Hello,

We sell electronics teaching kits to schools and hobbyists. We'd like a small two-wheel drive robot chassis that steers by the speed difference of its wheels. Pupils add their own controller, cells and sensors to make a line follower or an obstacle avoider. We expect to sell 10,000 a year.

It needs a flat mounting area of at least 110 x 80 mm with spare M3 holes, and must carry 0.3 kg at the middle of it. Assembled, but without the pupils' parts, it has to fit a storage pocket 160 mm long, 150 mm wide and 80 mm high, and weigh no more than 275 g. It should turn round on the spot in a maze lane 260 mm wide.

The supply is 6 V. With both wheels held still it may draw no more than 12 W. Fully loaded, it should reach at least 0.5 m/s on smooth indoor floors.

Classrooms are rough. Pupils lean on these things, so allow for 100 N pressing down on the middle. They also drive them into door thresholds at full speed. Empty, that is about 100 N pushing back on whichever floor contact arrives first. The kits sit in store through the monsoon, so they mustn't rust.

Builders have a screwdriver, a small spanner and a soldering iron. Replacement drives should be on sale in any hobby shop.

Our maker is a small plastics and sheet-metal shop. It can take on at most five new moulds or dies, and it doesn't make fine gears.

Regards

## Design

**What the classroom asks of it**

I budget 245 g for the chassis. With 0.3 kg aboard it weighs 0.545 x 9.81 = 5.3 N. Allowing 0.11 of that for rolling and the front support, it needs 0.6 N of push.

Two loads size the structure: the 100 N hand in the middle, and the 100 N threshold near the floor. The limit of five tools decides what we make and what we buy.

**Three points on the floor**

| Layout | Result |
|---|---|
| Axle near the rear, one ball caster in front | Three contacts all touch, even on an uneven floor. Its front corners sweep a 229 mm circle |
| Axle in the middle, a caster at each end | Sweeps about 160 mm, but on an uneven floor four contacts rock or unload a driven wheel |
| Axle near the rear, swivel wheel in front | The wheel swings round at each reversal and pushes the nose aside |

The first fits the 260 mm lane. The axle is 22.5 mm from the deck's rear edge and the ball 88 mm ahead of it. The 127 mm track puts the tyres' inner faces 11.5 mm outside the deck.

**Drive: bought or made**

| Drive | Result |
|---|---|
| Bought straight TT gearmotor, 48:1 | 200 rpm free at 6 V, stalls at 0.08 N m and 1 A; a common hobby part |
| Our own gearbox | Five gears, two housing halves and a strap: eight moulded pieces against five tools |
| Standard-size continuous-rotation servo | About 60 rpm, or 0.21 m/s on the same wheel |

I take the TT unit. Each wheel needs 0.6 x 0.034 / 2 = 0.010 N m, against 0.02 N m rated. At 0.010 N m it turns about 175 rpm. Reaching 0.5 m/s needs a 55 mm wheel; I choose 68 mm, which gives 0.62 m/s and leaves room for tired cells.

I take the plastic shaft bearing to be good for about 0.5 kg a wheel in running. The loaded robot puts about 0.16 kg on each.

**A stiff deck within the mass limit**

The deck is 130 x 95 mm.

| Deck | Mass | Result |
|---|---|---|
| 4 mm composite, two 0.5 mm aluminium skins | 67 g | Chosen |
| 2 mm solid aluminium | 67 g | About a fifth of the bending stiffness; sags more even when the soft core's shear is counted |
| 3 mm solid aluminium | 100 g | Stiff enough, but takes the budget to 278 g |
| 3 mm acrylic | 44 g | Sags about 2 mm under the hand, and cracks easily at drilled holes |

The deck stands 9 degrees nose up, so along the floor the hand is 39 mm ahead of the axle and the ball 93 mm. The hand puts 42 N on the caster, and the deck's moment is 42 x 54 = 2,300 N mm. The skins see 2,300 / (95 x 0.5 x 3.5) = 14 MPa across the full width. Even several times that near a screw is safe, as the sheet yields at about 145 MPa.

There are 13 holes: four for the motor clamps, three for the caster and six spare.

**Hanging the gearmotors**

The TT gearbox has its screw holes crosswise, so each needs an upright face. An angle of 1.5 mm steel gives it one. The hand puts 29 N on each wheel, 33.7 mm from the middle of the clamp's leg. Through the upper hole row that gives 980 / (17.6 x 1.5² / 6) = 148 MPa. The softest DC01 may start to yield at its surface at 140 MPa, but a flat section folds only at 1.5 times that, or 210 MPa. A 1 mm sheet would see about 330 MPa.

A slot takes the gearbox's locating stud, so the two screws don't carry the axle's moment alone. The hole pattern is symmetrical, so one clamp serves both sides.

**The caster on a tube**

The caster is a bought closed unit with a 12 mm ball. Three M3 x 55 screws clamp it to the deck over a 45 mm length of aluminium tube, with a washer and a self-locking nut on each. Their tips stand 5 mm above the deck, which is 9 degrees nose up. A tube 14 mm shorter levels it, but on these screws the tips then stand 19 mm up among the boards.

A loaded robot strikes a threshold with up to 150 N. Without the tube, each screw would bend in an S over 40 mm between nuts: 50 N x 20 mm = 1,000 N mm, or about 750 MPa at the thread root. The front screw's pull would add 70 MPa. Class 8.8 yields at 640 MPa.

The tube is as wide as the caster's plate, so the blow tips it about its rear edge and mostly pulls the screws. The moment at the deck is 150 x 56 = 8,400 N mm. The front screw takes 8,400 x 24.5 / (24.5² + 2 x 8.75²) = 270 N, or 61 MPa, and each rear one 98 N. Over half the deck's width the skins see 8,400 / (47.5 x 0.5 x 3.5) = 101 of 145 MPa.

Even with slack nuts, that pull presses the tube's ends with 470 N, and friction at 0.2 passes on 94 N of the blow. The other 56 N bends the screws: 19 N x 25 mm = 470 N mm, or 350 MPa. With the pull that makes about 410 of 640 MPa.

The front washer presses with 9 MPa, and the tube's rear edge with about 470 / 42 = 11 MPa if a third of its ring bears. The soft core yields at about 10 MPa. The skin spreads both loads further, but the nuts are only tightened until snug.

**What the shop makes**

| Piece | Material | Process | What it asks of the shape |
|---|---|---|---|
| Deck, core and two skins | LDPE between aluminium 3003-H14 | Stock panel, routed and drilled as one | Same outline and holes in every layer |
| Clamp, 2 | Steel DC01, zinc plated | Progressive die | The two holes beside the bend are drilled afterwards, or they'd pull oval |
| Wheel, 2 | ABS | Injection moulding | Parts on the rim's ridge, under the tyre |
| Tyre, 2 | Natural rubber | Press moulding | Bore groove shallow enough to strip off the core |
| Caster cover | PP | Injection moulding | Snap fingers without undercuts |
| Caster tube | Aluminium 6063-T5 | Stock tube 28 x 1.5, sawn to 45 mm | Square ends, without burrs |

That makes one die and three moulds. The gearmotors, caster, screws, nuts and washers are bought.

**Leads**

Each motor gets two 24 AWG leads, 175 mm long. They run through a clip under the deck, round a spare loop, and up through the spare hole 79.5 mm from the rear edge. Drawn up, the loop gives 70 mm above the deck. The builder supplies the leads, clips, motor driver, fuse and switch.

**Building and repair**

1. Solder the leads while the tags are open.
2. Screw a clamp to each gearbox, heads inward, which leaves room for a spanner or socket on the deck nuts.
3. Bolt both units under the deck and fit the lead clips.
4. Turn the deck over, stand the tube on it round the caster's three holes, and lay the caster on the tube. Drop the screws through, fit a washer and a nut on each, tighten them until snug, and push on the cover.
5. Stretch the tyres on, slip the wheels on and fit one 2 x 6 screw in each.

To change a gearmotor, undo its clamp's two deck screws, lower the whole unit and unsolder the leads. The clamp and wheel then go on the new one. The upper gearbox screw can't be undone in place, as a deck nut stands in front of its head.

**Check against the brief**

| Target | Verdict |
|---|---|
| 10,000 a year, five tools at most | Met: four tools |
| 160 x 150 x 80 mm | Met: 142 x 136 x 72 mm, with the tyres stretched on |
| 275 g | Met: pieces add up to about 234 g, budget 245 g |
| 110 x 80 mm mounting area, M3 holes | Met: 130 x 95 mm, six spare holes, two of which pass the leads; boards need spacers over the caster's 5 mm screw tips |
| 260 mm lane | Met: 229 mm |
| 6 V, 12 W held still | Not shown: 2 x 1 A x 6 V = 12 W, with no margin for a motor that stalls above its nominal 1 A, or for the driver's own draw. The builder's driver must limit the motors' current so that the whole stays within 12 W |
| 0.3 kg at 0.5 m/s | Met by calculation: 0.62 m/s with 6 V at the motors, and 0.5 m/s at 5 V, so the builder's driver may lose 1 V at most |
| 100 N hand | Deck holds by calculation; clamps don't fold, but soft sheet may just start to yield, so its certificate must show more than 148 MPa; 29 N on each plastic wheel shaft is far above its running load, so the stress in its neck is to be worked out, and the shaft to be tested |
| 100 N threshold, empty | Caster's mounting holds by calculation, and its screws even at the 150 N of a loaded blow; cover to be tested. In reverse the wheels arrive first: that puts 50 N on each shaft, against the hand's 29 N, and shafts and clamps must still be calculated for it before release |
| No rust | Clamps and screws are zinc plated; the caster's steel ball and the gearmotors' pins, rods and rotors aren't. Bare steel rusts in monsoon air, so each kit is to be packed in a reclosable airtight bag of aluminium-laminated film, with 20 g of silica gel that can be dried again in an oven. At 250 x 300 mm the bag also takes the built robot. The program doesn't list bag or gel yet. Before release a packed kit must be tested in warm, damp air |
| Builder's tools, hobby-shop drives | Drives met. Tools met only if the screwdriver is slim enough for the wheel hubs' 3.2 mm holes: the buyer must be asked, or the kit needs one |

**Weak spots I accept, but for the first**

- A loaded robot hits a threshold up to 1.5 times as hard. The caster's screws hold by calculation, but the core comes near its yield under the front washer and, at 11 against 10 MPa, passes it under the tube's rear edge unless the skin spreads the load enough. The deck may dent and the nuts may loosen. Every robot that drives carries at least its cells, so before release that spread must be worked out, or a metal plate put between tube and deck, and the caster's mounting must be tested by driving a loaded robot into a threshold.
- A start at full stall torque reacts with 0.16 N m, against about 0.08 N m from the empty chassis's weight. The nose lifts, so the builder's driver must ramp.
- The deck's underside is about 62 mm above the floor at the front holes, so a line sensor needs long spacers.
- The skins conduct, so boards need plastic spacers. Each kit's box is to hold four of nylon, 10 mm long, with nylon M3 x 20 screws and nuts; they aren't in the model yet.

design.py (build123d, millimetres) builds the pieces and their assembly, and ends with product, the parts list, where each made piece names the folder of its shop programs. Its other words: bodies: what moves as one, the first standing still; joins: how the copies of a body hold; joints: a tree, each at 0 in the pose drawn; couples: gears, screws, belts and cables; rolls: how it runs on the floor; cables: drawn only; order: each copy with the way it comes from, and how far; show: about six seconds of the product at work; along: threaded on before the wire is fixed; carries: the load of its use; yearly: how many are made in a year; spec: the ratings, loads, sizes and flows of such a product; drives: what moves each axis; tools: tool points with their payload. Part 1 of 2:

FILE: design.py
"""Two-wheel drive robot chassis: a composite deck on two bought TT gearmotors and a bought ball caster."""
import math
from functools import cache

from build123d import *


DRAFT, PIN_DRAFT = 1, 0.6  # degrees, on moulded walls and on core pins
RUN, SLIP = 0.2, 0.1  # play round a moulded piece, and in a fit that is pushed together by hand
GEAR_PLAY, PRESS, KNURL_GRIP = 0.05, 0.04, 0.08  # in the gearmotor: play of a bearing, and interference of a plain and of a knurled seat
STRETCH = 0.5  # preload of tyre and strap
ROOT_R = 0.4  # in moulded inside corners
FLOAT = 0.1  # end float between running faces
UP = (Align.CENTER, Align.CENTER, Align.MIN)
DOWN = (Align.CENTER, Align.CENTER, Align.MAX)

# Fasteners: pan heads to JIS B 1111, self-locking nuts to ISO 10511, washers to ISO 7089
M3, M3_PITCH, M3_CLEAR, M3_HEAD_D, M3_HEAD_H = 3, 0.5, 3.2, 5.5, 2
NUT_FLATS, NUT_H = 5.5, 2.4
LOCK_NUT_H, WASHER_D, WASHER_T = 4, 7, 0.5
DECK_SCREW_L, CASTER_SCREW_L = 10, 55
GEARBOX_SCREW_L = 30
CASE_SCREW_D, CASE_SCREW_L, CASE_HEAD_D, CASE_HEAD_H = 2, 16, 3.8, 1.7
WHEEL_SCREW_D, WHEEL_SCREW_L, WHEEL_HEAD_D, WHEEL_HEAD_H = 2, 6, 3, 0.9  # the TT shaft's screw, deep in the hub
PILOT, TAPPING_PITCH = 0.8, 0.8  # hole for a tapping screw, as a share of its thread, and its pitch

# Deck: one piece of stock composite panel, two aluminium skins on a black polyethylene core; x runs from the rear edge
DECK_L, DECK_W, SKIN_T, CORE_T = 130, 95, 0.5, 3
DECK_T = CORE_T + 2 * SKIN_T
AXLE_X, AXLE_DROP = 22.5, 18  # the axle, from the rear edge and under the top face
ROW_Y, CLAMP_PITCH = 22.5, 15
SPARE_HOLES = [(79.5, ROW_Y), (105.5, ROW_Y), (117, 34.5)]  # for the buyer's boards and sensors; the first pair also passes the motors' leads
CASTER_X, CASTER_PCD = 110.5, 21

# TT gearmotor, bought whole with its motor, strap and gears: x runs from the output axis to the motor, z from the split face to the wheel
GEARBOX_Y = 40  # split face from the centre line
BOX_H, BOX_T, BOX_WALL, BOX_NOSE, BOX_FACE = 22.5, 18.8, 1.3, 11.3, 26.3
NOSE_R, FACE_R, EDGE_R = 5, 1, 0.6
MOUNT_X, MOUNT_PITCH, MOUNT_HOLE = 20.5, 17.5, M3_CLEAR  # the TT pattern's two M3 holes
CASE_SCREW_X, CASE_SCREW_Y, CASE_SCREW_SINK = 23.2, 5.2, CASE_HEAD_H + FLOAT  # sunk, so that the mounting nuts seat
CORING_X, CORING_Y, CORING_D = 24.1, 9, 1.5
BLOCK_X, BLOCK_R = 17.8, 1.5  # corner blocks round the screws
BLOCK_KNEE, BLOCK_HEEL = (BLOCK_X, 7.8), (21.4, 2.1)
PEG_AT, PEG_D, PEG_L, PEG_BOSS_R, PEG_CORING = 8.2, 1.8, 2.5, 1.75, 5.5  # pegs in the nose's corners
TAB_X, TAB_W, TAB_T, TAB_HOLE = 14.3, 5.4, 1.4, 3  # mounting tab on the nose
PIN_D, PIN_L, AXLE_ROD_L, PIN_BOSS_D, PIN_FLOOR = 2, 16, 20, 4.4, 1  # the lay gears' pin and the output gear's rod
AXLE_ROD_Z, LAY_PIN_Z = -7.8, -6.4  # their inner ends
STUD_X, STUD_D, STUD_H = 11, 4, 2  # the TT pattern's locating stud, on the face that is screwed on
COLLAR_D, COLLAR_H = 9.6, 0.8  # lengthens the output bearing
CRADLE_END, CRADLE_WALL, CRADLE_PLAY = 38, 1.1, 0.1
LUG_X, LUG_L, LUG_W, LUG_H, HOOK_L, HOOK_T = 32.5, 3, 5, 2.5, 1.5, 1.2
HALF_T = BOX_T / 2
FLOOR_Z = HALF_T - BOX_WALL

# Motor, size 130
MOTOR_D, MOTOR_FLATS, CAN_L, CAN_T, CAP_L = 20, 15, 20, 0.5, 5
NOSE_BOSS_D, NOSE_BOSS_L, CAP_BOSS_D, CAP_BOSS_FLATS, CAP_BOSS_L = 6, 1.6, 10, 8, 2
ROTOR_D, ROTOR_FRONT, ROTOR_TIP = 2, 9.5, 1.7
KNURL_TEETH, KNURL_W = 12, 0.2  # straight knurls under the pinion and in the output gear
TAG_X, TAG_Y, TAG_W, TAG_T, TAG_OUT = 22, 5.4, 2, 0.3, 3  # solder tags
ARMATURE_D, ARMATURE_X, ARMATURE_L, AIR_GAP, COMMUTATOR_D = 12.6, 5, 9, 0.4, 3.6
MOTOR_L = CAN_L + CAP_L
CRADLE_D, CRADLE_FLATS = (size + 2 * (CRADLE_PLAY + CRADLE_WALL) for size in (MOTOR_D, MOTOR_FLATS))

# Strap
STRAP_T, STRAP_W, STRAP_PAD_W, STRAP_START, STRAP_WINDOW_L, STRAP_END_D = 1, 8, 11, 28.8, 4.2, 20
STRAP_JOG = 2.5  # an arm steps down from the cradle to the can over this length
STRAP_END = BOX_FACE + MOTOR_L

# Gears, 24/9 x 36/12 x 32/16 x 36/12 = 48 to 1: teeth and profile shift
MODULE, PRESSURE_ANGLE, THINNING = 0.5, 20, 0.05
MOTOR_PINION, CROWN_TEETH = (9, 0.4), 24
SMALL_PINION, LARGE_WHEEL = (12, 0.3), (36, -0.3)
LARGE_PINION, SMALL_WHEEL = (16, 0.15), (32, -0.15)
CENTRES = MODULE * (SMALL_PINION[0] + LARGE_WHEEL[0]) / 2
CROWN_RATIO = CROWN_TEETH / MOTOR_PINION[0]
HIGH_RATIO, LOW_RATIO = LARGE_WHEEL[0] / SMALL_PINION[0], SMALL_WHEEL[0] / LARGE_PINION[0]
PINION_L, PINION_TIP_R = 5, 2.8
CROWN_IN, CROWN_OUT, CROWN_ROOT, CROWN_TIP, CROWN_T = 5.8, 7, 3, 2, 1.2  # root and tip lie under the motor's axis
FACE_W, HUB_D = 2, 4.2
FIRST_Z, SECOND_Z, OUTPUT_Z = -1.5, 3.3, 5.8  # undersides of the three wheels
CROWN_Z = -CROWN_ROOT - CROWN_T

# Output shaft: the TT pattern's 5.4 with two flats, 9 long
SHAFT_D, SHAFT_FLATS, SHAFT_SHOULDER, SHAFT_END = 5.4, 3.7, 10.6, HALF_T + 9
JOURNAL_D, THRUST_D, PILOT_L = 7, 9, 5.5

# Wheel: z runs outward from the middle of the tread
TRACK, WHEEL_D, TYRE_W, TYRE_EDGE_R = 127, 68, 9, 0.6
RIM_D, RIM_W, LIP_W, LEDGE_W, LEDGE_DROP, DISH_D = 62, 9, 1.2, 1.6, 1, 50
WEB_Z, WEB_T, WEB_HOLES, WEB_HOLE_D, WEB_PCD = 1.2, 1.4, 8, 7.7, 36
BOSS_D, BOSS_TOP_D, BOSS_H, RECESS_D, RECESS_DEEP, AXIAL_HOLE = 18, 15.5, 1.7, 6, 1.7, 3.2
MARK_D, MARK_PCD, MARK_DEEP = 3.5, 48, 0.1  # ejector seats
WHEEL_HUB_D = 9
RIDGE_W, RIDGE_H = 2, 0.8  # keeps the tyre on
HUB_GAP = 0.3  # off the shaft's shoulder, so that the screw clamps the hub on the shaft's end
WHEEL_HUB_Z, WHEEL_SEAT_Z = (GEARBOX_Y + z - TRACK / 2 for z in (SHAFT_SHOULDER + HUB_GAP, SHAFT_END))
WHEEL_TURN = {"right": -2.5, "left": 26}

# Clamp: one shape serves both sides
CLAMP_T, CLAMP_R, CLAMP_K, CLAMP_EDGE, CLAMP_CORNER_R = 1.5, 0.8, 0.38, 4.5, 2
CLAMP_L = CLAMP_PITCH + 2 * CLAMP_EDGE
CLAMP_X = AXLE_X + MOUNT_X - CLAMP_PITCH / 2
STUD_OFFSET = CLAMP_X - AXLE_X - STUD_X  # from the middle of the leg
CLAMP_REACH = GEARBOX_Y - HALF_T - ROW_Y  # from the gearbox to the deck screws
CLAMP_DROP = AXLE_DROP - DECK_T  # from the deck to the axle
CLAMP_FOOT, CLAMP_LEG = CLAMP_REACH + CLAMP_EDGE, CLAMP_DROP + MOUNT_PITCH / 2 + CLAMP_EDGE

# Ball caster, bought as a closed unit: z runs up from the ball's centre
PLATE_D, PLATE_T, PLATE_HOLE, PLATE_DISH_D, PLATE_DISH_H, CASTER_HOLE = 28, 1, 5.3, 8.5, 1, 3.4
BALL_D, BALL_PLAY, FLANGE_Z = 12, 0.05, 10  # the last is the plate's underside
CUP_D, CUP_LIP_Z, CUP_RIM_D, CUP_RIM_T = 13.6, -2, 15, 2.4
SEAT_R = 8.6  # back of the domed seat that the small balls run under
NECK_Z, NECK_W, NECK_DEEP = 6, 0.4, 0.4  # rolled in under the rim, to hold the seat

# Caster cover
COVER_D, COVER_T, COVER_RIM_Z, COVER_FOOT_D, COVER_BULGE, COVER_EDGE_R = 32, 1.1, 9, 23, 0.5, 2
COVER_MOUTH, COVER_FOOT_ANGLE = 14.2, 15  # the foot rises from the cup's lip, and stays 2.9 off the floor
FINGERS, FINGER_SLIT, BARB, BARB_LEAD = 6, 3, 0.35, 0.8  # they catch in the cup's neck: 30 N to push on and 50 N to pull off
FINGER_TOP = FLANGE_Z - CUP_RIM_T  # under the screws' heads

# Caster tube, sawn from stock as wide as the caster's plate; the screws run inside it
TUBE_L, TUBE_WALL = 45, 1.5

# On this tube the caster hangs lower than the wheels, so the deck stands nose up; a shorter tube levels it
BALL_AHEAD = CASTER_X - AXLE_X
BALL_DROP = TUBE_L + PLATE_T + FLANGE_Z - CLAMP_DROP  # the tube reaches from the plate to the deck's underside
NOSE_UP = math.degrees(math.atan2(BALL_DROP, BALL_AHEAD) - math.asin((WHEEL_D - BALL_D) / 2 / math.hypot(BALL_AHEAD, BALL_DROP)))

# Motor leads, 24 AWG and 175 long, with tinned ends; the kit's builder adds them and their clips
LEAD_D, LEAD_BEND = 1.3, 5
CLIP_X, CLIP_Y, CLIP_PAD, CLIP_T, CLIP_W = 34, 14, 10, 1, 5  # from the middle of the axle
LOOP_X = -8  # the spare length turns round here


def polar(radius, degrees):
    return radius * math.cos(math.radians(degrees)), radius * math.sin(math.radians(degrees))


def lean(depth, draft=DRAFT):
    """What the draft takes off a wall of this depth."""
    return depth * math.tan(math.radians(draft))


def core_pin(diameter, length):
    """Radii and length of a moulded hole that narrows to this diameter at its upper end."""
    return diameter / 2 + lean(length, PIN_DRAFT), diameter / 2, length


def pairs(*spots):
    """Each spot, and its twin across the x axis."""
    return [(x, side * y) for x, y in spots for side in (-1, 1)]


CLAMP_HOLES = pairs((CLAMP_X - CLAMP_PITCH / 2, ROW_Y), (CLAMP_X + CLAMP_PITCH / 2, ROW_Y))
PLAIN_HOLES = CLAMP_HOLES + pairs(*SPARE_HOLES)
CASTER_RING = [polar(CASTER_PCD / 2, turn) for turn in (0, 120, 240)]
CASTER_HOLES = [(CASTER_X + x, y) for x, y in CASTER_RING]
MOUNT_HOLES = pairs((MOUNT_X, MOUNT_PITCH / 2))
CASE_SCREWS = pairs((CASE_SCREW_X, CASE_SCREW_Y))
CORINGS = pairs((CORING_X, CORING_Y))
PEGS = pairs((-PEG_AT, PEG_AT))
PIN_SEATS = [(0, FIRST_Z - FLOAT, AXLE_ROD_Z - 3 * FLOAT, PIN_D + GEAR_PLAY), (CENTRES, CROWN_Z, LAY_PIN_Z, PIN_D - PRESS)]  # x, top, floor, bore


# ---------------------------------------------------------------- deck and clamps

def deck_layer(thickness):
    """The panel is drilled and routed as one, so every layer has the same outline and holes."""
    with BuildPart() as layer:
        Box(DECK_L, DECK_W, thickness, align=(Align.MIN, Align.CENTER, Align.MIN))
        with Locations(*PLAIN_HOLES, *CASTER_HOLES):
            Hole(M3_CLEAR / 2)
    return layer.part


def make_deck_skin():
    return deck_layer(SKIN_T)


def make_deck_core():
    return deck_layer(CORE_T)


def make_clamp():
    """Origin on the outer corner: the foot runs along +y under z = 0, the leg hangs from it."""
    with BuildPart() as clamp:
        with BuildSketch(Plane.YZ) as section:
            Polygon((0, 0), (0, -CLAMP_LEG), (CLAMP_T, -CLAMP_LEG), (CLAMP_T, -CLAMP_T), (CLAMP_FOOT, -CLAMP_T), (CLAMP_FOOT, 0), align=None)
            fillet(section.vertices().sort_by_distance((CLAMP_T, -CLAMP_T, 0))[0], CLAMP_R)
            fillet(section.vertices().sort_by_distance((0, 0, 0))[0], CLAMP_R + CLAMP_T)
        extrude(amount=CLAMP_L / 2, both=True)
        fillet(clamp.edges().filter_by(Axis.Z).group_by(Axis.Y)[-1] + clamp.edges().filter_by(Axis.Y).group_by(Axis.Z)[0], CLAMP_CORNER_R)
        with Locations((0, CLAMP_REACH)), GridLocations(CLAMP_PITCH, 0, 2, 1):
            Hole(M3_CLEAR / 2)
        with Locations(Plane.XZ * Pos(0, -CLAMP_DROP)), GridLocations(CLAMP_PITCH, MOUNT_PITCH, 2, 2):
            Hole(M3_CLEAR / 2)
        with BuildSketch(Plane.XZ), Locations((0, -CLAMP_DROP)):  # for the TT gearbox's stud, which takes the axle's moment off the screws
            SlotCenterToCenter(2 * STUD_OFFSET, STUD_D + RUN)
        extrude(amount=-CLAMP_T, mode=Mode.SUBTRACT)
    return clamp.part


# ---------------------------------------------------------------- bought gearmotor: housing and strap

def flatted(diameter, flats):
    """A circle with two flats, which face along y."""
    with BuildSketch() as outline:
        Circle(diameter / 2)
        Rectangle(diameter + 1, flats, mode=Mode.INTERSECT)
    return outline.sketch


def box_outline(inset):
    with BuildSketch() as outline:
        with Locations(((BOX_FACE - BOX_NOSE) / 2, 0)):
            Rectangle(BOX_FACE + BOX_NOSE - 2 * inset, BOX_H - 2 * inset)
        fillet(outline.vertices().group_by(Axis.X)[0], NOSE_R - inset)
        if inset < FACE_R:
            fillet(outline.vertices().group_by(Axis.X)[-1], FACE_R - inset)
    return outline.sketch


@cache
def gear_room():
    """The hollow of a housing half, on +z: the corners stay solid round the screws and pegs."""
    with BuildPart() as room:
        extrude(box_outline(BOX_WALL), FLOOR_Z, taper=DRAFT)
        fillet(room.faces().sort_by(Axis.Z)[-1].edges(), ROOT_R)
        with BuildSketch(mode=Mode.PRIVATE) as blocks:
            Polygon((BLOCK_X, BOX_H), BLOCK_KNEE, BLOCK_HEEL, (BOX_FACE, BLOCK_HEEL[1]), (BOX_FACE, BOX_H), align=None)
            fillet(blocks.vertices().sort_by_distance((CENTRES, 0, 0))[:2], BLOCK_R)
            with Locations((PEG_BOSS_R - PEG_AT, PEG_AT - PEG_BOSS_R)):
                RectangleRounded(BOX_H / 2, BOX_H / 2, PEG_BOSS_R, align=(Align.MAX, Align.MIN))
            mirror(about=Plane.XZ)
        for block in blocks.faces():
            extrude(block, FLOOR_Z, dir=(0, 0, 1), taper=-DRAFT, mode=Mode.SUBTRACT)
        with BuildSketch(Plane.YZ.offset(BLOCK_X)):  # way for the motor's pinion and seat for its boss
            Circle((NOSE_BOSS_D + GEAR_PLAY) / 2)
        extrude(amount=BOX_FACE - BLOCK_X)
    return room.part


def motor_seat():
    return flatted(MOTOR_D + 2 * CRADLE_PLAY, MOTOR_FLATS + 2 * CRADLE_PLAY)


def hook_window():
    """The opening in the cradle under the hook."""
    with BuildPart() as window:
        with Locations((LUG_X - HOOK_L / 2, 0)):
            Box(HOOK_L, LUG_W, CRADLE_FLATS / 2 + LUG_H - HOOK_T, align=UP)
    return window.part


@cache
def housing_half():
    """What both halves share, on +z of the split face."""
    with BuildPart() as half:
        extrude(box_outline(0), HALF_T, taper=DRAFT)
        fillet(half.faces().sort_by(Axis.Z)[-1].edges(), EDGE_R)
        with BuildPart():  # cradle
            with BuildSketch(Plane.YZ.offset(BOX_FACE - BOX_WALL)):
                add(flatted(CRADLE_D, CRADLE_FLATS))
                add(motor_seat(), mode=Mode.SUBTRACT)
            extrude(amount=CAN_L)
            split(bisect_by=Plane.XY)
            split(bisect_by=Plane(origin=(CRADLE_END, 0, 0), z_dir=(1, 0, lean(1))), keep=Keep.BOTTOM)
        with Locations((LUG_X + (LUG_L - HOOK_L) / 2, 0, CRADLE_FLATS / 2)):  # lug, with its hook
            Box(LUG_L + HOOK_L, LUG_W, LUG_H, align=UP)
        chamfer(half.faces().sort_by(Axis.Z)[-1].edges().sort_by(Axis.X)[-1], HOOK_T)  # lead-in for the strap
        add(hook_window(), mode=Mode.SUBTRACT)
        with BuildSketch():  # nose tab
            with Locations((-TAB_X, 0)):
                Circle(TAB_W / 2)
                Rectangle(TAB_X - BOX_NOSE + BOX_WALL / 2, TAB_W, align=(Align.MIN, Align.CENTER))
                Circle(TAB_HOLE / 2, mode=Mode.SUBTRACT)
        extrude(amount=TAB_T)
        add(gear_room(), mode=Mode.SUBTRACT)
        with Locations(*MOUNT_HOLES):
            Cone(*core_pin(MOUNT_HOLE, HALF_T), align=UP, mode=Mode.SUBTRACT)
        with Locations(*CORINGS):
            Cone(*core_pin(CORING_D, HALF_T), align=UP, mode=Mode.SUBTRACT)
    return half.part


def make_inner_housing():
    """Lies against the clamp, on -z of the split face; the output gear's rod turns in it, and the lay gears' pin is pressed in it."""
    with BuildPart() as housing:
        add(mirror(housing_half(), Plane.XY, mode=Mode.PRIVATE))
        for x, top, floor, bore in PIN_SEATS:
            with Locations((x, 0, -FLOOR_Z)):
                Cone(PIN_BOSS_D / 2 + lean(top + FLOOR_Z), PIN_BOSS_D / 2, top + FLOOR_Z, align=UP)
            with Locations((x, 0, floor)):
                Cylinder(bore / 2, HALF_T, align=UP, mode=Mode.SUBTRACT)
        with Locations((STUD_X, 0, -HALF_T)):
            Cylinder(STUD_D / 2, STUD_H, align=DOWN)
        chamfer(housing.faces().filter_by(Plane.XY).sort_by(Axis.Z)[0].edges(), 0.3)
        with Locations(Plane.XY.reverse()):
            with Locations(*CASE_SCREWS):
                Cone(*core_pin(PILOT * CASE_SCREW_D, HALF_T), align=UP, mode=Mode.SUBTRACT)
            with Locations(*PEGS):  # the pegs are pressed in, and hold the nose shut
                Cylinder((PEG_D - PRESS) / 2, HALF_T, align=UP, mode=Mode.SUBTRACT)
    return housing.part


def make_outer_housing():
    """Faces the wheel, and carries the output bearing."""
    with BuildPart() as housing:
        add(housing_half())
        with Locations((0, 0, HALF_T)):
            Cylinder(COLLAR_D / 2, COLLAR_H, align=UP)
        Hole((JOURNAL_D + GEAR_PLAY) / 2)
        with Locations((CENTRES, 0, HALF_T)):
            Cylinder(PIN_BOSS_D / 2, LAY_PIN_Z + PIN_L + PIN_FLOOR - HALF_T, align=UP)
        with Locations((CENTRES, 0, 0)):  # seat of the pin's free end
            Cylinder(PIN_D / 2, LAY_PIN_Z + PIN_L + FLOAT, align=UP, mode=Mode.SUBTRACT)
        with Locations(*CASE_SCREWS):
            Cone(*core_pin(CASE_SCREW_D + FLOAT, HALF_T), align=UP, mode=Mode.SUBTRACT)
        with Locations((0, 0, HALF_T)):
            with Locations(*CASE_SCREWS):
                Hole((CASE_HEAD_D + RUN) / 2, CASE_SCREW_SINK)
            with Locations(*PEGS):  # cored from outside
                Cone(*core_pin(CORING_D, PEG_CORING), rotation=(180, 0, 0), align=UP, mode=Mode.SUBTRACT)
        with Locations(*PEGS):
            Cylinder(PEG_D / 2, PEG_L, align=DOWN)
        chamfer(housing.edges().group_by(Axis.Z)[0], 0.3)
    return housing.part


def strap_inside():
    """The inner face of an arm as (x, z), from the end plate to the tip."""
    bend = CRADLE_END + STRAP_T
    return [(STRAP_END, MOTOR_FLATS / 2 + RUN), (bend + STRAP_JOG, MOTOR_FLATS / 2 + RUN), (bend, CRADLE_FLATS / 2), (STRAP_START, CRADLE_FLATS / 2 + lean(bend - STRAP_START))]


def make_strap():
    """Hooks on both lugs and holds the motor against the gearbox."""
    inside = strap_inside()
    outside = [(STRAP_END + STRAP_T, inside[0][1] + STRAP_T), *((x, z + STRAP_T) for x, z in inside[1:])]
    with BuildPart() as strap:
        with BuildSketch(Plane.XZ) as section:
            Polygon((STRAP_END, 0), (STRAP_END + STRAP_T + lean(outside[0][1]), 0), *outside, *inside[::-1], align=None)
            fillet(section.vertices().sort_by_distance((*outside[0], 0))[0], STRAP_T)
            mirror(about=Plane.XZ)
        extrude(amount=STRAP_END_D / 2 + 1, both=True)
        with BuildPart(mode=Mode.INTERSECT):
            with BuildSketch():  # arms, and the wider pads round the lugs
                with Locations((STRAP_START, 0)):
                    RectangleRounded(CRADLE_END - STRAP_START, STRAP_PAD_W, STRAP_T, align=(Align.MIN, Align.CENTER))
                    Rectangle(STRAP_END - STRAP_START, STRAP_W, align=(Align.MIN, Align.CENTER))
            extrude(amount=BOX_T, both=True)
            with BuildSketch(Plane.YZ.offset(STRAP_END)):  # round end plate
                Circle(STRAP_END_D / 2)
            extrude(amount=2 * STRAP_T)
        with Locations((LUG_X + STRETCH + STRAP_WINDOW_L / 2, 0)):
            Box(STRAP_WINDOW_L, LUG_W + 2 * RUN, 2 * BOX_T, mode=Mode.SUBTRACT)
        extrude(Plane.YZ.offset(STRAP_END) * flatted(CAP_BOSS_D + RUN, CAP_BOSS_FLATS + RUN), 2 * STRAP_T, mode=Mode.SUBTRACT)
    return strap.part


# ---------------------------------------------------------------- bought gearmotor: gears, as such units have them

def involute(angle):
    return math.tan(angle) - angle


def half_tooth(gear, radius):
    """Half the angle that a tooth takes up at this radius, in radians."""
    teeth, shift = gear
    pressure, pitch = math.radians(PRESSURE_ANGLE), MODULE * teeth / 2
    thickness = MODULE * (math.pi / 2 + 2 * shift * math.tan(pressure))
    return thickness / (2 * pitch) + involute(pressure) - involute(math.acos(min(pitch * math.cos(pressure) / radius, 1)))


@cache
def toothed(gear, gap_first=False, tip=None):
    """An involute gear's outline, with a tooth or a gap on +x."""
    teeth, shift = gear
    pitch = MODULE * teeth / 2
    root, tip = pitch - MODULE * (1.25 - shift), tip or pitch + MODULE * (1 + shift)
    foot = root + 0.12 * MODULE  # the gap's bottom is rounded from here
    start = max(foot, pitch * math.cos(math.radians(PRESSURE_ANGLE)))
    step = 360 / teeth

    def flank(radius, middle, side):
        return polar(radius, middle + side * math.degrees(half_tooth(gear, radius) - THINNING / (2 * pitch)))

    with BuildSketch() as outline:
        with BuildLine():
            for k in range(teeth):
                middle = (k + gap_first / 2) * step
                for side in (-1, 1):
                    ThreePointArc(*(flank(radius, middle, side) for radius in (start, (start + tip) / 2, tip)))
                    if start > foot:
                        Line(flank(foot, middle, side), flank(start, middle, side))
                Line(flank(tip, middle, -1), flank(tip, middle, 1))
                ThreePointArc(flank(foot, middle, 1), polar(root, middle + step / 2), flank(foot, middle + step, -1))
        make_face()
    return outline.sketch


def crown_tooth_section(radius):
    """At each radius the crown's tooth is the rack that rolls on the motor's pinion."""
    rolling = radius / CROWN_RATIO
    slope = math.tan(math.acos(MODULE * MOTOR_PINION[0] / 2 * math.cos(math.radians(PRESSURE_ANGLE)) / rolling))
    half = math.pi * radius / CROWN_TEETH - rolling * half_tooth(MOTOR_PINION, rolling) - THINNING / 2
    tip, root = (half + slope * (depth - rolling) for depth in (CROWN_TIP, CROWN_ROOT))
    with BuildSketch(Plane.YZ.offset(radius)) as section:
        Polygon((-root, -CROWN_ROOT), (root, -CROWN_ROOT), (tip, -CROWN_TIP), (-tip, -CROWN_TIP), align=None)
    return section.sketch


def make_motor_pinion():
    with BuildPart() as pinion:
        extrude(toothed(MOTOR_PINION, True, PINION_TIP_R), PINION_L)
        Hole((ROTOR_D - KNURL_GRIP) / 2)
    return pinion.part


def make_crown_gear():
    with BuildPart() as tooth:
        loft([crown_tooth_section(radius) for radius in (CROWN_IN, CROWN_OUT)], ruled=True)
    with BuildPart() as crown:
        with Locations((0, 0, CROWN_Z)):
            Cylinder(CROWN_OUT + RUN, CROWN_T, align=UP)
        with PolarLocations(0, CROWN_TEETH):
            add(tooth.part)
        top = FIRST_Z + FACE_W + 4 * FLOAT
        extrude(Plane.XY.offset(-CROWN_ROOT) * toothed(SMALL_PINION, True), top + CROWN_ROOT)
        with Locations((0, 0, top)):
            Cylinder(HUB_D / 2, SECOND_Z - FLOAT / 2 - top, align=UP)  # the mesh presses the crown on its boss, so its float is up here
        Hole((PIN_D + GEAR_PLAY) / 2)
    return crown.part


def compound_gear(wheel, pinion, length):
    with BuildPart() as gear:
        extrude(toothed(wheel), FACE_W)
        extrude(Plane.XY.offset(FACE_W) * toothed(pinion, True), length - FACE_W)
        Hole((PIN_D + GEAR_PLAY) / 2)
    return gear.part


def make_first_gear():
    return compound_gear(LARGE_WHEEL, LARGE_PINION, OUTPUT_Z - FLOAT - FIRST_Z)


def make_second_gear():
    return compound_gear(SMALL_WHEEL, SMALL_PINION, FLOOR_Z - FLOAT / 2 - SECOND_Z)


def make_output_gear():
    """The last wheel, in one with the road wheel's shaft; its journal runs in the outer housing, and the rod that is pressed in it in the inner one."""
    with BuildPart() as gear:
        extrude(Plane.XY.offset(OUTPUT_Z) * toothed(LARGE_WHEEL), FACE_W)
        with Locations((0, 0, OUTPUT_Z)):
            Cylinder(THRUST_D / 2, FLOOR_Z - FLOAT - OUTPUT_Z, align=UP)
            Cylinder(JOURNAL_D / 2, SHAFT_SHOULDER - OUTPUT_Z, align=UP)
        extrude(Plane.XY.offset(SHAFT_SHOULDER) * flatted(SHAFT_D, SHAFT_FLATS), SHAFT_END - SHAFT_SHOULDER)
        fillet(gear.faces().filter_by(Plane.XY).sort_by(Axis.Z)[-2].inner_wires()[0].edges(), ROOT_R)  # the neck carries the wheel's overhang
        chamfer(gear.edges().group_by(Axis.Z)[-1], 0.3)
        Cylinder((PIN_D - KNURL_GRIP) / 2, AXLE_ROD_Z + AXLE_ROD_L, align=UP, mode=Mode.SUBTRACT)
        with Locations((0, 0, SHAFT_END)):  # for the wheel's screw
            Hole(PILOT * WHEEL_SCREW_D / 2, PILOT_L)
    return gear.part


# ---------------------------------------------------------------- wheel

def tyre_seat(width=RIM_W):
    """The rim's outer face as (r, z), from the inner edge to the outer."""
    r, edge = RIM_D / 2, RIM_D / 2 - lean(width / 2)
    outer = [(r + RIDGE_H, RIDGE_W / 2 - RIDGE_H / 2), (r, RIDGE_W / 2 + RIDGE_H / 2), (edge, width / 2)]
    return [(x, -z) for x, z in outer[::-1]] + outer


def make_wheel():
    lip, face = RIM_D / 2 - LIP_W, RIM_W / 2
    ledge, back, top = lip - LEDGE_W, WEB_Z - WEB_T, WEB_Z + BOSS_H
    floor, screw = WHEEL_SEAT_Z + WEB_T, (WHEEL_SCREW_D + RUN) / 2
    with BuildPart() as wheel:
        with BuildSketch(Plane.XZ) as section:
            Polygon(
                (AXIAL_HOLE / 2, floor), (screw, floor), (screw, WHEEL_HUB_Z), (WHEEL_HUB_D / 2, WHEEL_HUB_Z),  # hub
                (WHEEL_HUB_D / 2 + lean(top - WEB_T - WHEEL_HUB_Z), top - WEB_T), (BOSS_TOP_D / 2 - WEB_T / 2, top - WEB_T), (BOSS_D / 2 - WEB_T / 2, back),
                (ledge - lean(face, 3 * DRAFT), back), (ledge, LEDGE_DROP - face), (lip, LEDGE_DROP - face), (lip, -face),  # inner face
                *tyre_seat(),
                (lip, face), (lip, face - LEDGE_DROP), (ledge, face - LEDGE_DROP), (ledge, face - 1.5 * LEDGE_DROP), (DISH_D / 2, WEB_Z),  # outer face
                (BOSS_D / 2, WEB_Z), (BOSS_TOP_D / 2, top), (RECESS_D / 2, top), (RECESS_D / 2, top - RECESS_DEEP),
                (AXIAL_HOLE / 2 + lean(top - RECESS_DEEP - floor, PIN_DRAFT), top - RECESS_DEEP),
                align=None)
            blends = [(WHEEL_HUB_D / 2, top - WEB_T), (BOSS_TOP_D / 2 - WEB_T / 2, top - WEB_T), (ledge, back), (DISH_D / 2, WEB_Z), (BOSS_D / 2, WEB_Z), (BOSS_TOP_D / 2, top)]
            fillet([section.vertices().sort_by_distance((r, z, 0))[0] for r, z in blends], 2 * ROOT_R)
        revolve(axis=Axis.Z)
        with BuildSketch(Plane.XY.offset(WHEEL_SEAT_Z)) as socket:  # slips on the TT shaft, with its least play at the floor: the flats drive, and the screw holds
            add(flatted(SHAFT_D + SLIP / 2, SHAFT_FLATS + SLIP / 2))
            fillet([corner for corner in socket.vertices() if abs(corner.Y) > SHAFT_FLATS / 4], ROOT_R)
        extrude(amount=WHEEL_HUB_Z - WHEEL_SEAT_Z, taper=-PIN_DRAFT, mode=Mode.SUBTRACT)
        chamfer(wheel.faces().sort_by(Axis.Z)[0].inner_wires()[0].edges(), 0.3)
        with PolarLocations(WEB_PCD / 2, WEB_HOLES):
            Hole(WEB_HOLE_D / 2)
        with Locations((0, 0, back)), PolarLocations(MARK_PCD / 2, WEB_HOLES, 180 / WEB_HOLES):
            Cylinder(MARK_D / 2, MARK_DEEP, align=UP, mode=Mode.SUBTRACT)
    return wheel.part


def make_tyre():
    with BuildPart() as tyre:
        with BuildSketch(Plane.XZ) as section:
            Polygon(*((r - STRETCH, z) for r, z in tyre_seat(RIM_W - 2 * RUN)[::-1]), (WHEEL_D / 2, -TYRE_W / 2), (WHEEL_D / 2, TYRE_W / 2), align=None)
            fillet(section.vertices().group_by(Axis.X)[-1], TYRE_EDGE_R)
        revolve(axis=Axis.Z)
    return tyre.part


# ---------------------------------------------------------------- bought caster, and its cover

def cup_neck(radius, depth):
    """The flanks and floor of the neck as (r, z), from below."""
    return [(radius, NECK_Z - NECK_W / 2 - depth), (radius - depth, NECK_Z - NECK_W / 2), (radius - depth, NECK_Z + NECK_W / 2), (radius, NECK_Z + NECK_W / 2 + depth)]


def make_caster_plate():
    """The bought caster's flange, dished round its opening."""
    hole, dish = PLATE_HOLE / 2, PLATE_DISH_D / 2
    with BuildPart() as plate:
        with BuildSketch(Plane.XZ) as section:
            Polygon((hole, -PLATE_DISH_H), (dish, 0), (PLATE_D / 2, 0), (PLATE_D / 2, PLATE_T), (dish, PLATE_T), (hole, PLATE_T - PLATE_DISH_H), align=None)
            fillet(section.vertices().sort_by_distance((dish, PLATE_T, 0))[0], 2 * PLATE_T)
            fillet(section.vertices().sort_by_distance((hole, PLATE_T - PLATE_DISH_H, 0))[0], PLATE_T / 2)
        revolve(axis=Axis.Z)
        with Locations(*CASTER_RING):
            Hole(CASTER_HOLE / 2)
    return plate.part


def make_caster_tube():
    """Stands between the caster's plate and the deck, round the three screws, so that a blow pulls them more than it bends them."""
    with BuildPart() as tube:
        Cylinder(PLATE_D / 2, TUBE_L, align=UP)
        Hole(PLATE_D / 2 - TUBE_WALL)
    return tube.part


def make_caster_cup():
    """The bought caster's body, welded under its plate; the bed of small balls that circulate in it is left solid."""
    radius = CUP_D / 2
    lip, seat = (math.sqrt(radius**2 - CUP_LIP_Z**2), CUP_LIP_Z), (PLATE_HOLE / 2, math.sqrt(SEAT_R**2 - PLATE_HOLE**2 / 4))
    with BuildPart() as cup:
        with BuildSketch(Plane.XZ):
            with BuildLine():
                Polyline((radius, 0), *cup_neck(radius, NECK_DEEP), (radius, FINGER_TOP), (CUP_RIM_D / 2, FINGER_TOP), (CUP_RIM_D / 2, FLANGE_Z),
                         (PLATE_DISH_D / 2, FLANGE_Z), (PLATE_HOLE / 2, FLANGE_Z - PLATE_DISH_H), seat)
                RadiusArc((0, SEAT_R), seat, SEAT_R)
                Polyline((0, SEAT_R), (0, CUP_LIP_Z), lip)
                RadiusArc((radius, 0), lip, radius)
            make_face()
        revolve(axis=Axis.Z)
        Sphere(BALL_D / 2 + BALL_PLAY, mode=Mode.SUBTRACT)
    return cup.part


def make_caster_cover():
    """A bowl that is pushed over the cup until its fingers stop under the cup's rim, and their barbs catch in its neck."""
    rim, foot, mouth, bore = COVER_D / 2, COVER_FOOT_D / 2, COVER_MOUTH / 2, (CUP_D + SLIP) / 2
    heel = (foot, CUP_LIP_Z + lean(foot - mouth, COVER_FOOT_ANGLE))
    root = (mouth + COVER_T, CUP_LIP_Z + COVER_T + lean(COVER_T, COVER_FOOT_ANGLE))
    inner_heel = (foot - 0.7 * COVER_T, heel[1] + 0.85 * COVER_T)
    barb = cup_neck(bore, BARB + SLIP / 2)[:3]
    with BuildPart() as cover:
        with BuildSketch(Plane.XZ) as section:
            with BuildLine():
                SagittaArc((rim, COVER_RIM_Z), heel, COVER_BULGE)
                Polyline(heel, (mouth, CUP_LIP_Z), *barb, (bore, barb[-1][1] + BARB_LEAD), (bore + SLIP / 2, FINGER_TOP),
                         (root[0] - lean(FINGER_TOP - root[1]), FINGER_TOP), root, inner_heel)
                SagittaArc((rim - COVER_T, COVER_RIM_Z), inner_heel, COVER_BULGE)
                Line((rim - COVER_T, COVER_RIM_Z), (rim, COVER_RIM_Z))
            make_face()
            fillet(section.vertices().sort_by_distance((*heel, 0))[0], COVER_EDGE_R)
            fillet(section.vertices().sort_by_distance((*inner_heel, 0))[0], COVER_EDGE_R - COVER_T)
            fillet(section.vertices().sort_by_distance((*root, 0))[0], ROOT_R)
        revolve(axis=Axis.Z)
        with BuildSketch(Plane.XY.offset(root[1] + 1.5 * ROOT_R)), PolarLocations(mouth + COVER_T / 4, FINGERS):
            Rectangle(2.5 * COVER_T, FINGER_SLIT)
        extrude(amount=FINGER_TOP - root[1], taper=-DRAFT, mode=Mode.SUBTRACT)
    return cover.part


# ---------------------------------------------------------------- the gearmotor's motor, and small bought parts

def make_motor_can():
    """The motor's parts have their origin on the can's face, with the body along +x."""
    with BuildPart() as can:
        extrude(Plane.YZ * flatted(MOTOR_D, MOTOR_FLATS), CAN_L)
        fillet(can.edges().filter_by(Axis.X), 1.5)
        fillet(can.faces().sort_by(Axis.X)[0].edges(), 0.8)
        extrude(Plane.YZ.offset(2 * CAN_T) * flatted(MOTOR_D - 2 * CAN_T, MOTOR_FLATS - 2 * CAN_T), CAN_L, mode=Mode.SUBTRACT)
        with Locations(Plane.YZ):
            Cylinder(NOSE_BOSS_D / 2, NOSE_BOSS_L, align=DOWN)
            Hole((ROTOR_D + 0.05) / 2)
    return can.part


def make_motor_magnet():
    with BuildPart() as magnet:
        with BuildSketch(Plane.YZ.offset(ARMATURE_X - 1.5)):
            Circle(MOTOR_D / 2 - CAN_T)
            Circle(ARMATURE_D / 2 + AIR_GAP, mode=Mode.SUBTRACT)
            Rectangle(MOTOR_D, ARMATURE_D, align=(Align.MIN, Align.CENTER), mode=Mode.INTERSECT)
            Rectangle(ARMATURE_D / 2, MOTOR_D, mode=Mode.SUBTRACT)
        extrude(amount=ARMATURE_L + 3)
    return magnet.part


def make_motor_brush():
    """A leaf beside the commutator, in one with its solder tag."""
    top, knee, end = COMMUTATOR_D / 2, -COMMUTATOR_D, -MOTOR_FLATS / 2 - TAG_OUT
    near, far = COMMUTATOR_D / 2 + 0.03, TAG_Y - TAG_T / 2
    with BuildPart() as brush:
        with BuildSketch(Plane.YZ.offset(TAG_X)):
            Polygon((near, top), (near, knee), (far, knee), (far, end), (far + TAG_T, end), (far + TAG_T, knee + TAG_T), (near + TAG_T, knee + TAG_T), (near + TAG_T, top), align=None)
        extrude(amount=TAG_W / 2, both=True)
        with Locations(Plane.XZ * Pos(TAG_X, end + TAG_W / 2, -TAG_Y)):
            Cylinder(TAG_W / 4, 2 * TAG_T, mode=Mode.SUBTRACT)
    return brush.part


def make_other_motor_brush():
    with BuildPart() as brush:
        add(mirror(make_motor_brush(), Plane.XZ, mode=Mode.PRIVATE))
    return brush.part


def make_motor_cap():
    with BuildPart() as cap:
        extrude(Plane.YZ.offset(CAN_L) * flatted(MOTOR_D, MOTOR_FLATS), CAP_L)
        fillet(cap.edges().filter_by(Axis.X), 1.5)
        fillet(cap.faces().sort_by(Axis.X)[-1].edges(), 1)
        extrude(Plane.YZ.offset(MOTOR_L) * flatted(CAP_BOSS_D, CAP_BOSS_FLATS), CAP_BOSS_L)
        extrude(Plane.YZ.offset(CAN_L) * flatted(MOTOR_D - 3, MOTOR_FLATS - 3), CAP_L - 1.5, mode=Mode.SUBTRACT)
        with Locations(Plane.YZ):
            Hole((ROTOR_D + 0.05) / 2)
        add([make_motor_brush(), make_other_motor_brush()], mode=Mode.SUBTRACT)
    return cap.part


def make_motor_rotor():
    """Shaft, three wound poles and commutator; built along z, which points away from the pinion."""
    with BuildPart() as rotor:
        with Locations((0, 0, -ROTOR_FRONT)):
            Cylinder(ROTOR_D / 2, ROTOR_FRONT + MOTOR_L + CAP_BOSS_L + ROTOR_TIP, align=UP)
        chamfer(rotor.edges().filter_by(GeomType.CIRCLE), 0.3)
        with Locations((0, 0, -ROTOR_FRONT)), PolarLocations(ROTOR_D / 2, KNURL_TEETH):
            Box(KNURL_W, KNURL_W, PINION_L, rotation=(0, 0, 45), align=UP, mode=Mode.SUBTRACT)
        with BuildSketch(Plane.XY.offset(ARMATURE_X)):
            Circle(ARMATURE_D / 2)
            with PolarLocations(ARMATURE_D / 2, 3, 60):
                Rectangle(ARMATURE_D / 2, 1.6, mode=Mode.SUBTRACT)
        extrude(amount=ARMATURE_L)
        with Locations((0, 0, ARMATURE_X + ARMATURE_L / 2)), PolarLocations(ARMATURE_D / 4, 3):
            Box(ARMATURE_D / 4, ARMATURE_D / 2.5, ARMATURE_L + 4)  # windings
        with Locations((0, 0, 2 * CAN_T + FLOAT)):
            Cylinder(COMMUTATOR_D / 2, MOTOR_L - 1.5 - 2 * (CAN_T + FLOAT), align=UP)
    return rotor.part


def make_screw(d, length, head_d, head_h, point=0.35, slot=0.6):
    """Pan head with a cross recess, one arm of which may run out as a slot; the origin is under the head."""
    with BuildPart() as screw:
        with BuildSketch(Plane.XZ):
            with BuildLine():
                Polyline((head_d / 2, 0.4 * head_h), (head_d / 2, 0), (d / 2, 0), (d / 2, point - length), (d / 2 - min(point, 0.4 * d), -length), (0, -length), (0, head_h), (0.2 * head_d, head_h))
                TangentArc((0.2 * head_d, head_h), (head_d / 2, 0.4 * head_h), tangent=(1, -0.25))
            make_face()
        revolve(axis=Axis.Z)
        for plane, reach in ((Plane.XZ, slot * head_d), (Plane.YZ, 0.33 * head_d)):
            with BuildSketch(plane):
                Polygon((-reach, head_h), (0.23 * head_d - reach, 0.35 * head_h), (reach - 0.23 * head_d, 0.35 * head_h), (reach, head_h), align=None)
            extrude(amount=0.07 * head_d, both=True, mode=Mode.SUBTRACT)
    return screw.part


def make_nut():
    with BuildPart() as nut:
        Cylinder(0.6 * NUT_FLATS, NUT_H, align=UP)
        chamfer(nut.edges().filter_by(GeomType.CIRCLE), 0.1 * NUT_FLATS)
        with BuildSketch():
            RegularPolygon(NUT_FLATS / 2, 6, major_radius=False)
        extrude(amount=NUT_H, mode=Mode.INTERSECT)
        Hole(M3 / 2)
    return nut.part


def make_lock_nut():
    with BuildPart() as nut:
        add(make_nut())
        with Locations((0, 0, NUT_H)):  # crimped over the nylon ring
            Cone(0.47 * NUT_FLATS, 0.4 * NUT_FLATS, LOCK_NUT_H - NUT_H, align=UP)
        Hole(M3 / 2)
    return nut.part


def make_washer():
    with BuildPart() as washer:
        Cylinder(WASHER_D / 2, WASHER_T, align=UP)
        Hole(M3_CLEAR / 2)
    return washer.part


def make_pin():
    with BuildPart() as pin:
        Cylinder(PIN_D / 2, PIN_L, align=UP)
        chamfer(pin.edges().filter_by(GeomType.CIRCLE), 0.2)
    return pin.part


def make_axle_rod():
    """Its knurled end reaches through the output gear's journal and past the shaft's neck."""
    with BuildPart() as rod:
        Cylinder(PIN_D / 2, AXLE_ROD_L, align=UP)
        chamfer(rod.edges().filter_by(GeomType.CIRCLE), 0.2)
        with Locations((0, 0, OUTPUT_Z + PIN_D - AXLE_ROD_Z)), PolarLocations(PIN_D / 2, KNURL_TEETH):
            Box(KNURL_W, KNURL_W, AXLE_ROD_L, rotation=(0, 0, 45), align=UP, mode=Mode.SUBTRACT)
    return rod.part


def make_lead_clip():
    """A sticky pad under z = 0, whose finger pinches two leads that run along x."""
    with BuildPart() as clip:
        with BuildSketch():
            RectangleRounded(CLIP_PAD, CLIP_PAD, CLIP_T)
        extrude(amount=-CLIP_T)
        with BuildSketch(Plane.YZ), Locations((0, -CLIP_T - LEAD_D / 2)):
            SlotOverall(3 * LEAD_D + 2 * CLIP_T, LEAD_D + 2 * CLIP_T)
            SlotOverall(3 * LEAD_D, LEAD_D, mode=Mode.SUBTRACT)
            with Locations((LEAD_D, LEAD_D / 2)):  # the leads snap in here
                Rectangle(CLIP_PAD, LEAD_D / 2, align=(Align.MIN, Align.MAX), mode=Mode.SUBTRACT)
        extrude(amount=CLIP_W / 2, both=True)
    return clip.part


def make_ball(diameter):
    with BuildPart() as ball:
        Sphere(diameter / 2)
    return ball.part


# ---------------------------------------------------------------- places

SIDES = {"right": -1, "left": 1}
CHASSIS = Pos(0, 0, WHEEL_D / 2) * Rot(0, -NOSE_UP, 0)  # origin in the middle of the axle
DECK = CHASSIS * Pos(-AXLE_X, 0, AXLE_DROP)  # origin on the top face's rear edge
CASTER = CHASSIS * Pos(BALL_AHEAD, 0, -BALL_DROP)
GEARBOX = {name: CHASSIS * Pos(0, side * GEARBOX_Y, 0) * Rot(-90 * side, 0, 0) for name, side in SIDES.items()}
FLIP = Rot(180, 0, 0)
FOOT = DECK * Pos(0, 0, -DECK_T - CLAMP_T)  # under the clamps' feet
CLIPS = {name: CHASSIS * Pos(CLIP_X, side * CLIP_Y, CLAMP_DROP) * Rot(0, 0, 90 + 90 * side) for name, side in SIDES.items()}
LEAD_Z, LEAD_HOLE_X = CLAMP_DROP - CLIP_T - LEAD_D / 2, SPARE_HOLES[0][0] - AXLE_X
POLES = {1: "red plastic", -1: "black plastic"}  # the upper tag's lead, and the lower one's


def both(place):
    """This place in the right gearbox and in the left one."""
    return [box * place for box in GEARBOX.values()]


def geared(place, ratio):
    """The same for a part that turns ratio times as far as its road wheel."""
    return [GEARBOX[name] * place * Rot(0, 0, ratio * WHEEL_TURN[name]) for name in SIDES]

if __name__ == "__main__":
    skin, clamp, pin, rod = make_deck_skin(), make_clamp(), make_pin(), make_axle_rod()
    lock_nut, washer = make_lock_nut(), make_washer()
    inner, outer, strap = make_inner_housing(), make_outer_housing(), make_strap()
    can, cap, magnet, rotor = make_motor_can(), make_motor_cap(), make_motor_magnet(), make_motor_rotor()
    brush, other_brush = make_motor_brush(), make_other_motor_brush()
    pinion, crown, first, second, output = make_motor_pinion(), make_crown_gear(), make_first_gear(), make_second_gear(), make_output_gear()
    clip = make_lead_clip()
    wheel, tyre = make_wheel(), make_tyre()
    deck_screw, gearbox_screw, caster_screw = (make_screw(M3, length, M3_HEAD_D, M3_HEAD_H) for length in (DECK_SCREW_L, GEARBOX_SCREW_L, CASTER_SCREW_L))
    case_screw = make_screw(CASE_SCREW_D, CASE_SCREW_L, CASE_HEAD_D, CASE_HEAD_H, point=1.6, slot=0.33)
    wheel_screw = make_screw(WHEEL_SCREW_D, WHEEL_SCREW_L, WHEEL_HEAD_D, WHEEL_HEAD_H, point=1.3, slot=0.33)
    motors, along_motor, road = both(Pos(BOX_FACE, 0, 0)), Rot(0, 90, 0), Pos(0, 0, TRACK / 2 - GEARBOX_Y)
    first_ratio = HIGH_RATIO * LOW_RATIO
    rotor_ratio = -first_ratio * HIGH_RATIO * CROWN_RATIO
    assembly = Compound(children=[
        DECK * Pos(0, 0, -SKIN_T - CORE_T) * make_deck_core(),  # Deck core-1
        *[DECK * Pos(0, 0, z) * skin for z in (-DECK_T, -SKIN_T)],  # Deck skin
        *[DECK * Pos(CLAMP_X, side * (GEARBOX_Y - HALF_T), -DECK_T) * Rot(0, 0, 90 + 90 * side) * clamp for side in SIDES.values()],  # Clamp
        *[DECK * Pos(x, y, 0) * Rot(0, 0, turn) * deck_screw for (x, y), turn in zip(CLAMP_HOLES, (40, 10, 115, 125))],  # Deck screw
        *[FOOT * Pos(x, y, 0) * FLIP * lock_nut for x, y in CLAMP_HOLES],  # Deck nut
        *[place * clip for place in CLIPS.values()],  # Lead clip
        *[place * inner for place in GEARBOX.values()],  # Inner housing
        *[place * outer for place in GEARBOX.values()],  # Outer housing
        *[place * pin for place in both(Pos(CENTRES, 0, LAY_PIN_Z))],  # Gear pin
        *[place * rod for place in geared(Pos(0, 0, AXLE_ROD_Z), 1)],  # Axle rod
        *[place * crown for place in geared(Pos(CENTRES, 0, 0), -first_ratio * HIGH_RATIO)],  # Crown gear
        *[place * first for place in geared(Pos(0, 0, FIRST_Z), first_ratio)],  # First gear
        *[place * second for place in geared(Pos(CENTRES, 0, SECOND_Z), -HIGH_RATIO)],  # Second gear
        *[place * output for place in geared(Pos(), 1)],  # Output gear
        *[place * case_screw for x, y in CASE_SCREWS for place in both(Pos(x, y, HALF_T - CASE_SCREW_SINK))],  # Housing screw
        *[place * can for place in motors],  # Motor can
        *[place * cap for place in motors],  # Motor cap
        *[place * Rot(turn, 0, 0) * magnet for turn in (0, 180) for place in motors],  # Motor magnet
        *[place * brush for place in motors],  # Motor first brush
        *[place * other_brush for place in motors],  # Motor second brush
        *[place * rotor for place in geared(Pos(BOX_FACE, 0, 0) * along_motor, rotor_ratio)],  # Motor rotor
        *[place * pinion for place in geared(Pos(BOX_FACE - ROTOR_FRONT, 0, 0) * along_motor, rotor_ratio)],  # Motor pinion
        *[place * strap for place in GEARBOX.values()],  # Strap
        *[place * gearbox_screw for x, y in MOUNT_HOLES for place in both(Pos(x, y, -HALF_T - CLAMP_T) * FLIP)],  # Gearbox screw
        *[place * washer for x, y in MOUNT_HOLES for place in both(Pos(x, y, HALF_T))],  # Gearbox washer
        *[place * lock_nut for x, y in MOUNT_HOLES for place in both(Pos(x, y, HALF_T + WASHER_T))],  # Gearbox nut
        *[place * wheel for place in geared(road, 1)],  # Wheel
        *[place * tyre for place in geared(road, 1)],  # Tyre
        *[place * wheel_screw for place in geared(Pos(0, 0, SHAFT_END + WEB_T), 1)],  # Wheel screw
        CASTER * make_caster_cup(),  # Caster cup-1
        CASTER * make_ball(BALL_D),  # Caster ball-1
        CASTER * Pos(0, 0, FLANGE_Z) * make_caster_plate(),  # Caster plate-1
        *[CASTER * Pos(x, y, FLANGE_Z) * FLIP * caster_screw for x, y in CASTER_RING],  # Caster screw
        CASTER * Pos(0, 0, FLANGE_Z + PLATE_T) * make_caster_tube(),  # Caster tube-1
        *[DECK * Pos(x, y, 0) * washer for x, y in CASTER_HOLES],  # Caster washer
        *[DECK * Pos(x, y, WASHER_T) * lock_nut for x, y in CASTER_HOLES],  # Caster nut
        CASTER * make_caster_cover(),  # Caster cover-1
    ])


# ---------------------------------------------------------------- product

def at(place, x=0, y=0, z=0):
    return list((place * Pos(x, y, z)).position)


def way(place, x=0, y=0, z=0):
    return list((place * Pos(x, y, z)).position - place.position)


def copies(piece, count):
    return [f"{piece}-{k + 1}" for k in range(count)]


def put(names, place, travel, **direction):
    return {"put": names, "from": way(place, **direction), "travel": travel}


AHEAD, ACROSS = way(CHASSIS, x=1), [0, 1, 0]
NUMBERED = list(enumerate(SIDES, 1))


def drive_bodies(n, name):
    return {f"{name} wheel": [f"{piece}-{n}" for piece in ("Output gear", "Axle rod", "Wheel", "Tyre", "Wheel screw")], f"{name} second gear": [f"Second gear-{n}"], f"{name} first gear": [f"First gear-{n}"],
            f"{name} crown gear": [f"Crown gear-{n}"], f"{name} rotor": [f"Motor rotor-{n}", f"Motor pinion-{n}"]}


def drive_joints(n, name):
    axes = {"wheel": (0, ACROSS), "second gear": (CENTRES, ACROSS), "first gear": (0, ACROSS), "crown gear": (CENTRES, ACROSS), "rotor": (BOX_FACE, AHEAD)}
    return [{"name": f"{name} {part}", "type": "hinge", "on": "chassis", "moves": f"{name} {part}", "at": at(GEARBOX[name], x), "axis": axis} for part, (x, axis) in axes.items()]


def drive_couples(n, name):
    meshes = [("second gear", "wheel", -HIGH_RATIO, "Second gear", "Output gear"), ("first gear", "second gear", -LOW_RATIO, "First gear", "Second gear"),
              ("crown gear", "first gear", -HIGH_RATIO, "Crown gear", "First gear"), ("rotor", "crown gear", SIDES[name] * CROWN_RATIO, "Motor pinion", "Crown gear")]
    return [{"follows": f"{name} {fast}", "drive": f"{name} {slow}", "ratio": ratio, "between": [f"{small}-{n}", f"{large}-{n}"]} for fast, slow, ratio, small, large in meshes]


def drive_joins(n):
    return [[f"Tyre-{n}", f"Wheel-{n}", "snap"],  # stretched over the rim's ridge
            [f"Lead clip-{n}", "Deck skin-1", "glue"]]


def drive_groups(n, name):
    box = GEARBOX[name]
    unit = [f"{piece}-{n}" for piece in GEARMOTOR_PARTS] + [f"Motor magnet-{n + 2}", f"Housing screw-{n + 2}"]
    return [
        {"group": f"{name} gearmotor", "steps": [
            {"put": unit},  # its leads are soldered on now, while the tags lie open
            put([f"Clamp-{n}"], box, 15, z=-1),
            put([f"Gearbox screw-{n}", f"Gearbox screw-{n + 2}"], box, 35, z=-1),  # heads inward, which leaves room for a socket on the deck's nuts
            put([f"Gearbox washer-{n}", f"Gearbox washer-{n + 2}"], box, 15, z=1),
            put([f"Gearbox nut-{n}", f"Gearbox nut-{n + 2}"], box, 15, z=1)]},
        {"group": f"{name} road wheel", "steps": [{"put": [f"Wheel-{n}"]}, put([f"Tyre-{n}"], box, 15, z=1)]}]


def lead(name, pole):
    """From a solder tag through the clip, round a loop of spare length under the deck, and up through the nearest spare hole."""
    side, lane = SIDES[name], pole * LEAD_D / 2
    tag_x, tag_y = BOX_FACE + TAG_X, GEARBOX_Y - MOTOR_FLATS / 2 - TAG_OUT + TAG_W / 4
    out_y, back_y, back_z = CLIP_Y + lane, CLIP_Y - 2 * LEAD_BEND - lane, CLAMP_DROP - LEAD_BEND
    back, ahead, inward, outward, up = (-1, 0, 0), (1, 0, 0), (0, -1, 0), (0, 1, 0), (0, 0, 1)
    route = [((tag_x, tag_y, pole * TAG_Y), (-0.7, -1, 0.4)),
             ((CLIP_X + CLIP_W / 2, out_y, LEAD_Z), back), ((CLIP_X - CLIP_W / 2, out_y, LEAD_Z), back),
             ((LOOP_X, out_y, LEAD_Z), back), ((LOOP_X - LEAD_BEND - lane, CLIP_Y - LEAD_BEND, LEAD_Z), inward), ((LOOP_X, back_y, LEAD_Z), ahead),
             ((LEAD_HOLE_X - 2 * LEAD_BEND, back_y, back_z), ahead), ((LEAD_HOLE_X + lane, CLIP_Y, back_z), outward),
             ((LEAD_HOLE_X + lane, ROW_Y - LEAD_BEND, back_z), outward), ((LEAD_HOLE_X + lane, ROW_Y, CLAMP_DROP), up), ((LEAD_HOLE_X + lane, ROW_Y, AXLE_DROP), up)]
    return {"d": LEAD_D, "finish": POLES[pole], "through": [["chassis", at(CHASSIS, x, side * y, z), way(CHASSIS, u, side * v, w)] for (x, y, z), (u, v, w) in route]}


def thread(d, pitch, length):
    return [{"male": True, "d": d, "pitch": pitch, "from": [0, 0, 0], "to": [0, 0, -length]}]


def machine_screw(length, grade, grams):
    return {"bought": f"pan head machine screw M3 x {length}, class {grade}, JIS B 1111, slot and cross recess", "material": "steel", "finish": "zinc steel", "grams": grams,
            "threads": thread(M3, M3_PITCH, length)}


GEARMOTOR = "straight BO gearmotor, TT pattern, white 48:1 gearbox with size 130 DC motor, one shaft, 6 V, 200 rpm, 1 A and 0.08 N m stalled"
GEARMOTOR_PARTS = {
    "Inner housing": {"material": "ABS", "finish": "white plastic", "grams": 3.6},
    "Outer housing": {"material": "ABS", "finish": "white plastic", "grams": 3.4},
    "Housing screw": {"material": "steel", "finish": "zinc steel", "grams": 0.4, "threads": thread(CASE_SCREW_D, -TAPPING_PITCH, CASE_SCREW_L)},
    "Strap": {"material": "TPU", "finish": "#f3f1f4 plastic", "grams": 0.7, "flexible": True},  # milky and half clear
    "Motor can": {"material": "steel", "finish": "zinc steel", "grams": 5.5},
    "Motor cap": {"material": "nylon", "finish": "#ece9dc plastic", "grams": 0.9},
    "Motor magnet": {"material": "ferrite", "finish": "blackened steel", "grams": 2.3},
    "Motor first brush": {"material": "phosphor bronze", "finish": "brass", "grams": 0.1},
    "Motor second brush": {"material": "phosphor bronze", "finish": "brass", "grams": 0.1},
    "Motor rotor": {"material": "steel", "finish": "steel", "grams": 5.6},
    "Motor pinion": {"material": "PA6", "finish": "white plastic", "grams": 0.1},
    "Crown gear": {"material": "acetal (POM)", "finish": "white plastic", "grams": 0.5},
    "First gear": {"material": "PA6", "finish": "white plastic", "grams": 0.8},
    "Second gear": {"material": "acetal (POM)", "finish": "white plastic", "grams": 0.6},
    "Output gear": {"material": "PA6", "finish": "white plastic", "grams": 0.8},
    "Gear pin": {"material": "hardened steel", "finish": "ground steel", "grams": 0.4},
    "Axle rod": {"material": "hardened steel", "finish": "ground steel", "grams": 0.5},
}
BALL_CASTER = f"ball castor {BALL_D}, closed, pressed steel, flange {PLATE_D} with 3 holes on {CASTER_PCD}, steel ball on circulating small balls"
RATED, STALL = 0.02, 0.08  # N m at each wheel
product = {
    "name": "Two-wheel drive robot chassis",
    "yearly": 10000,
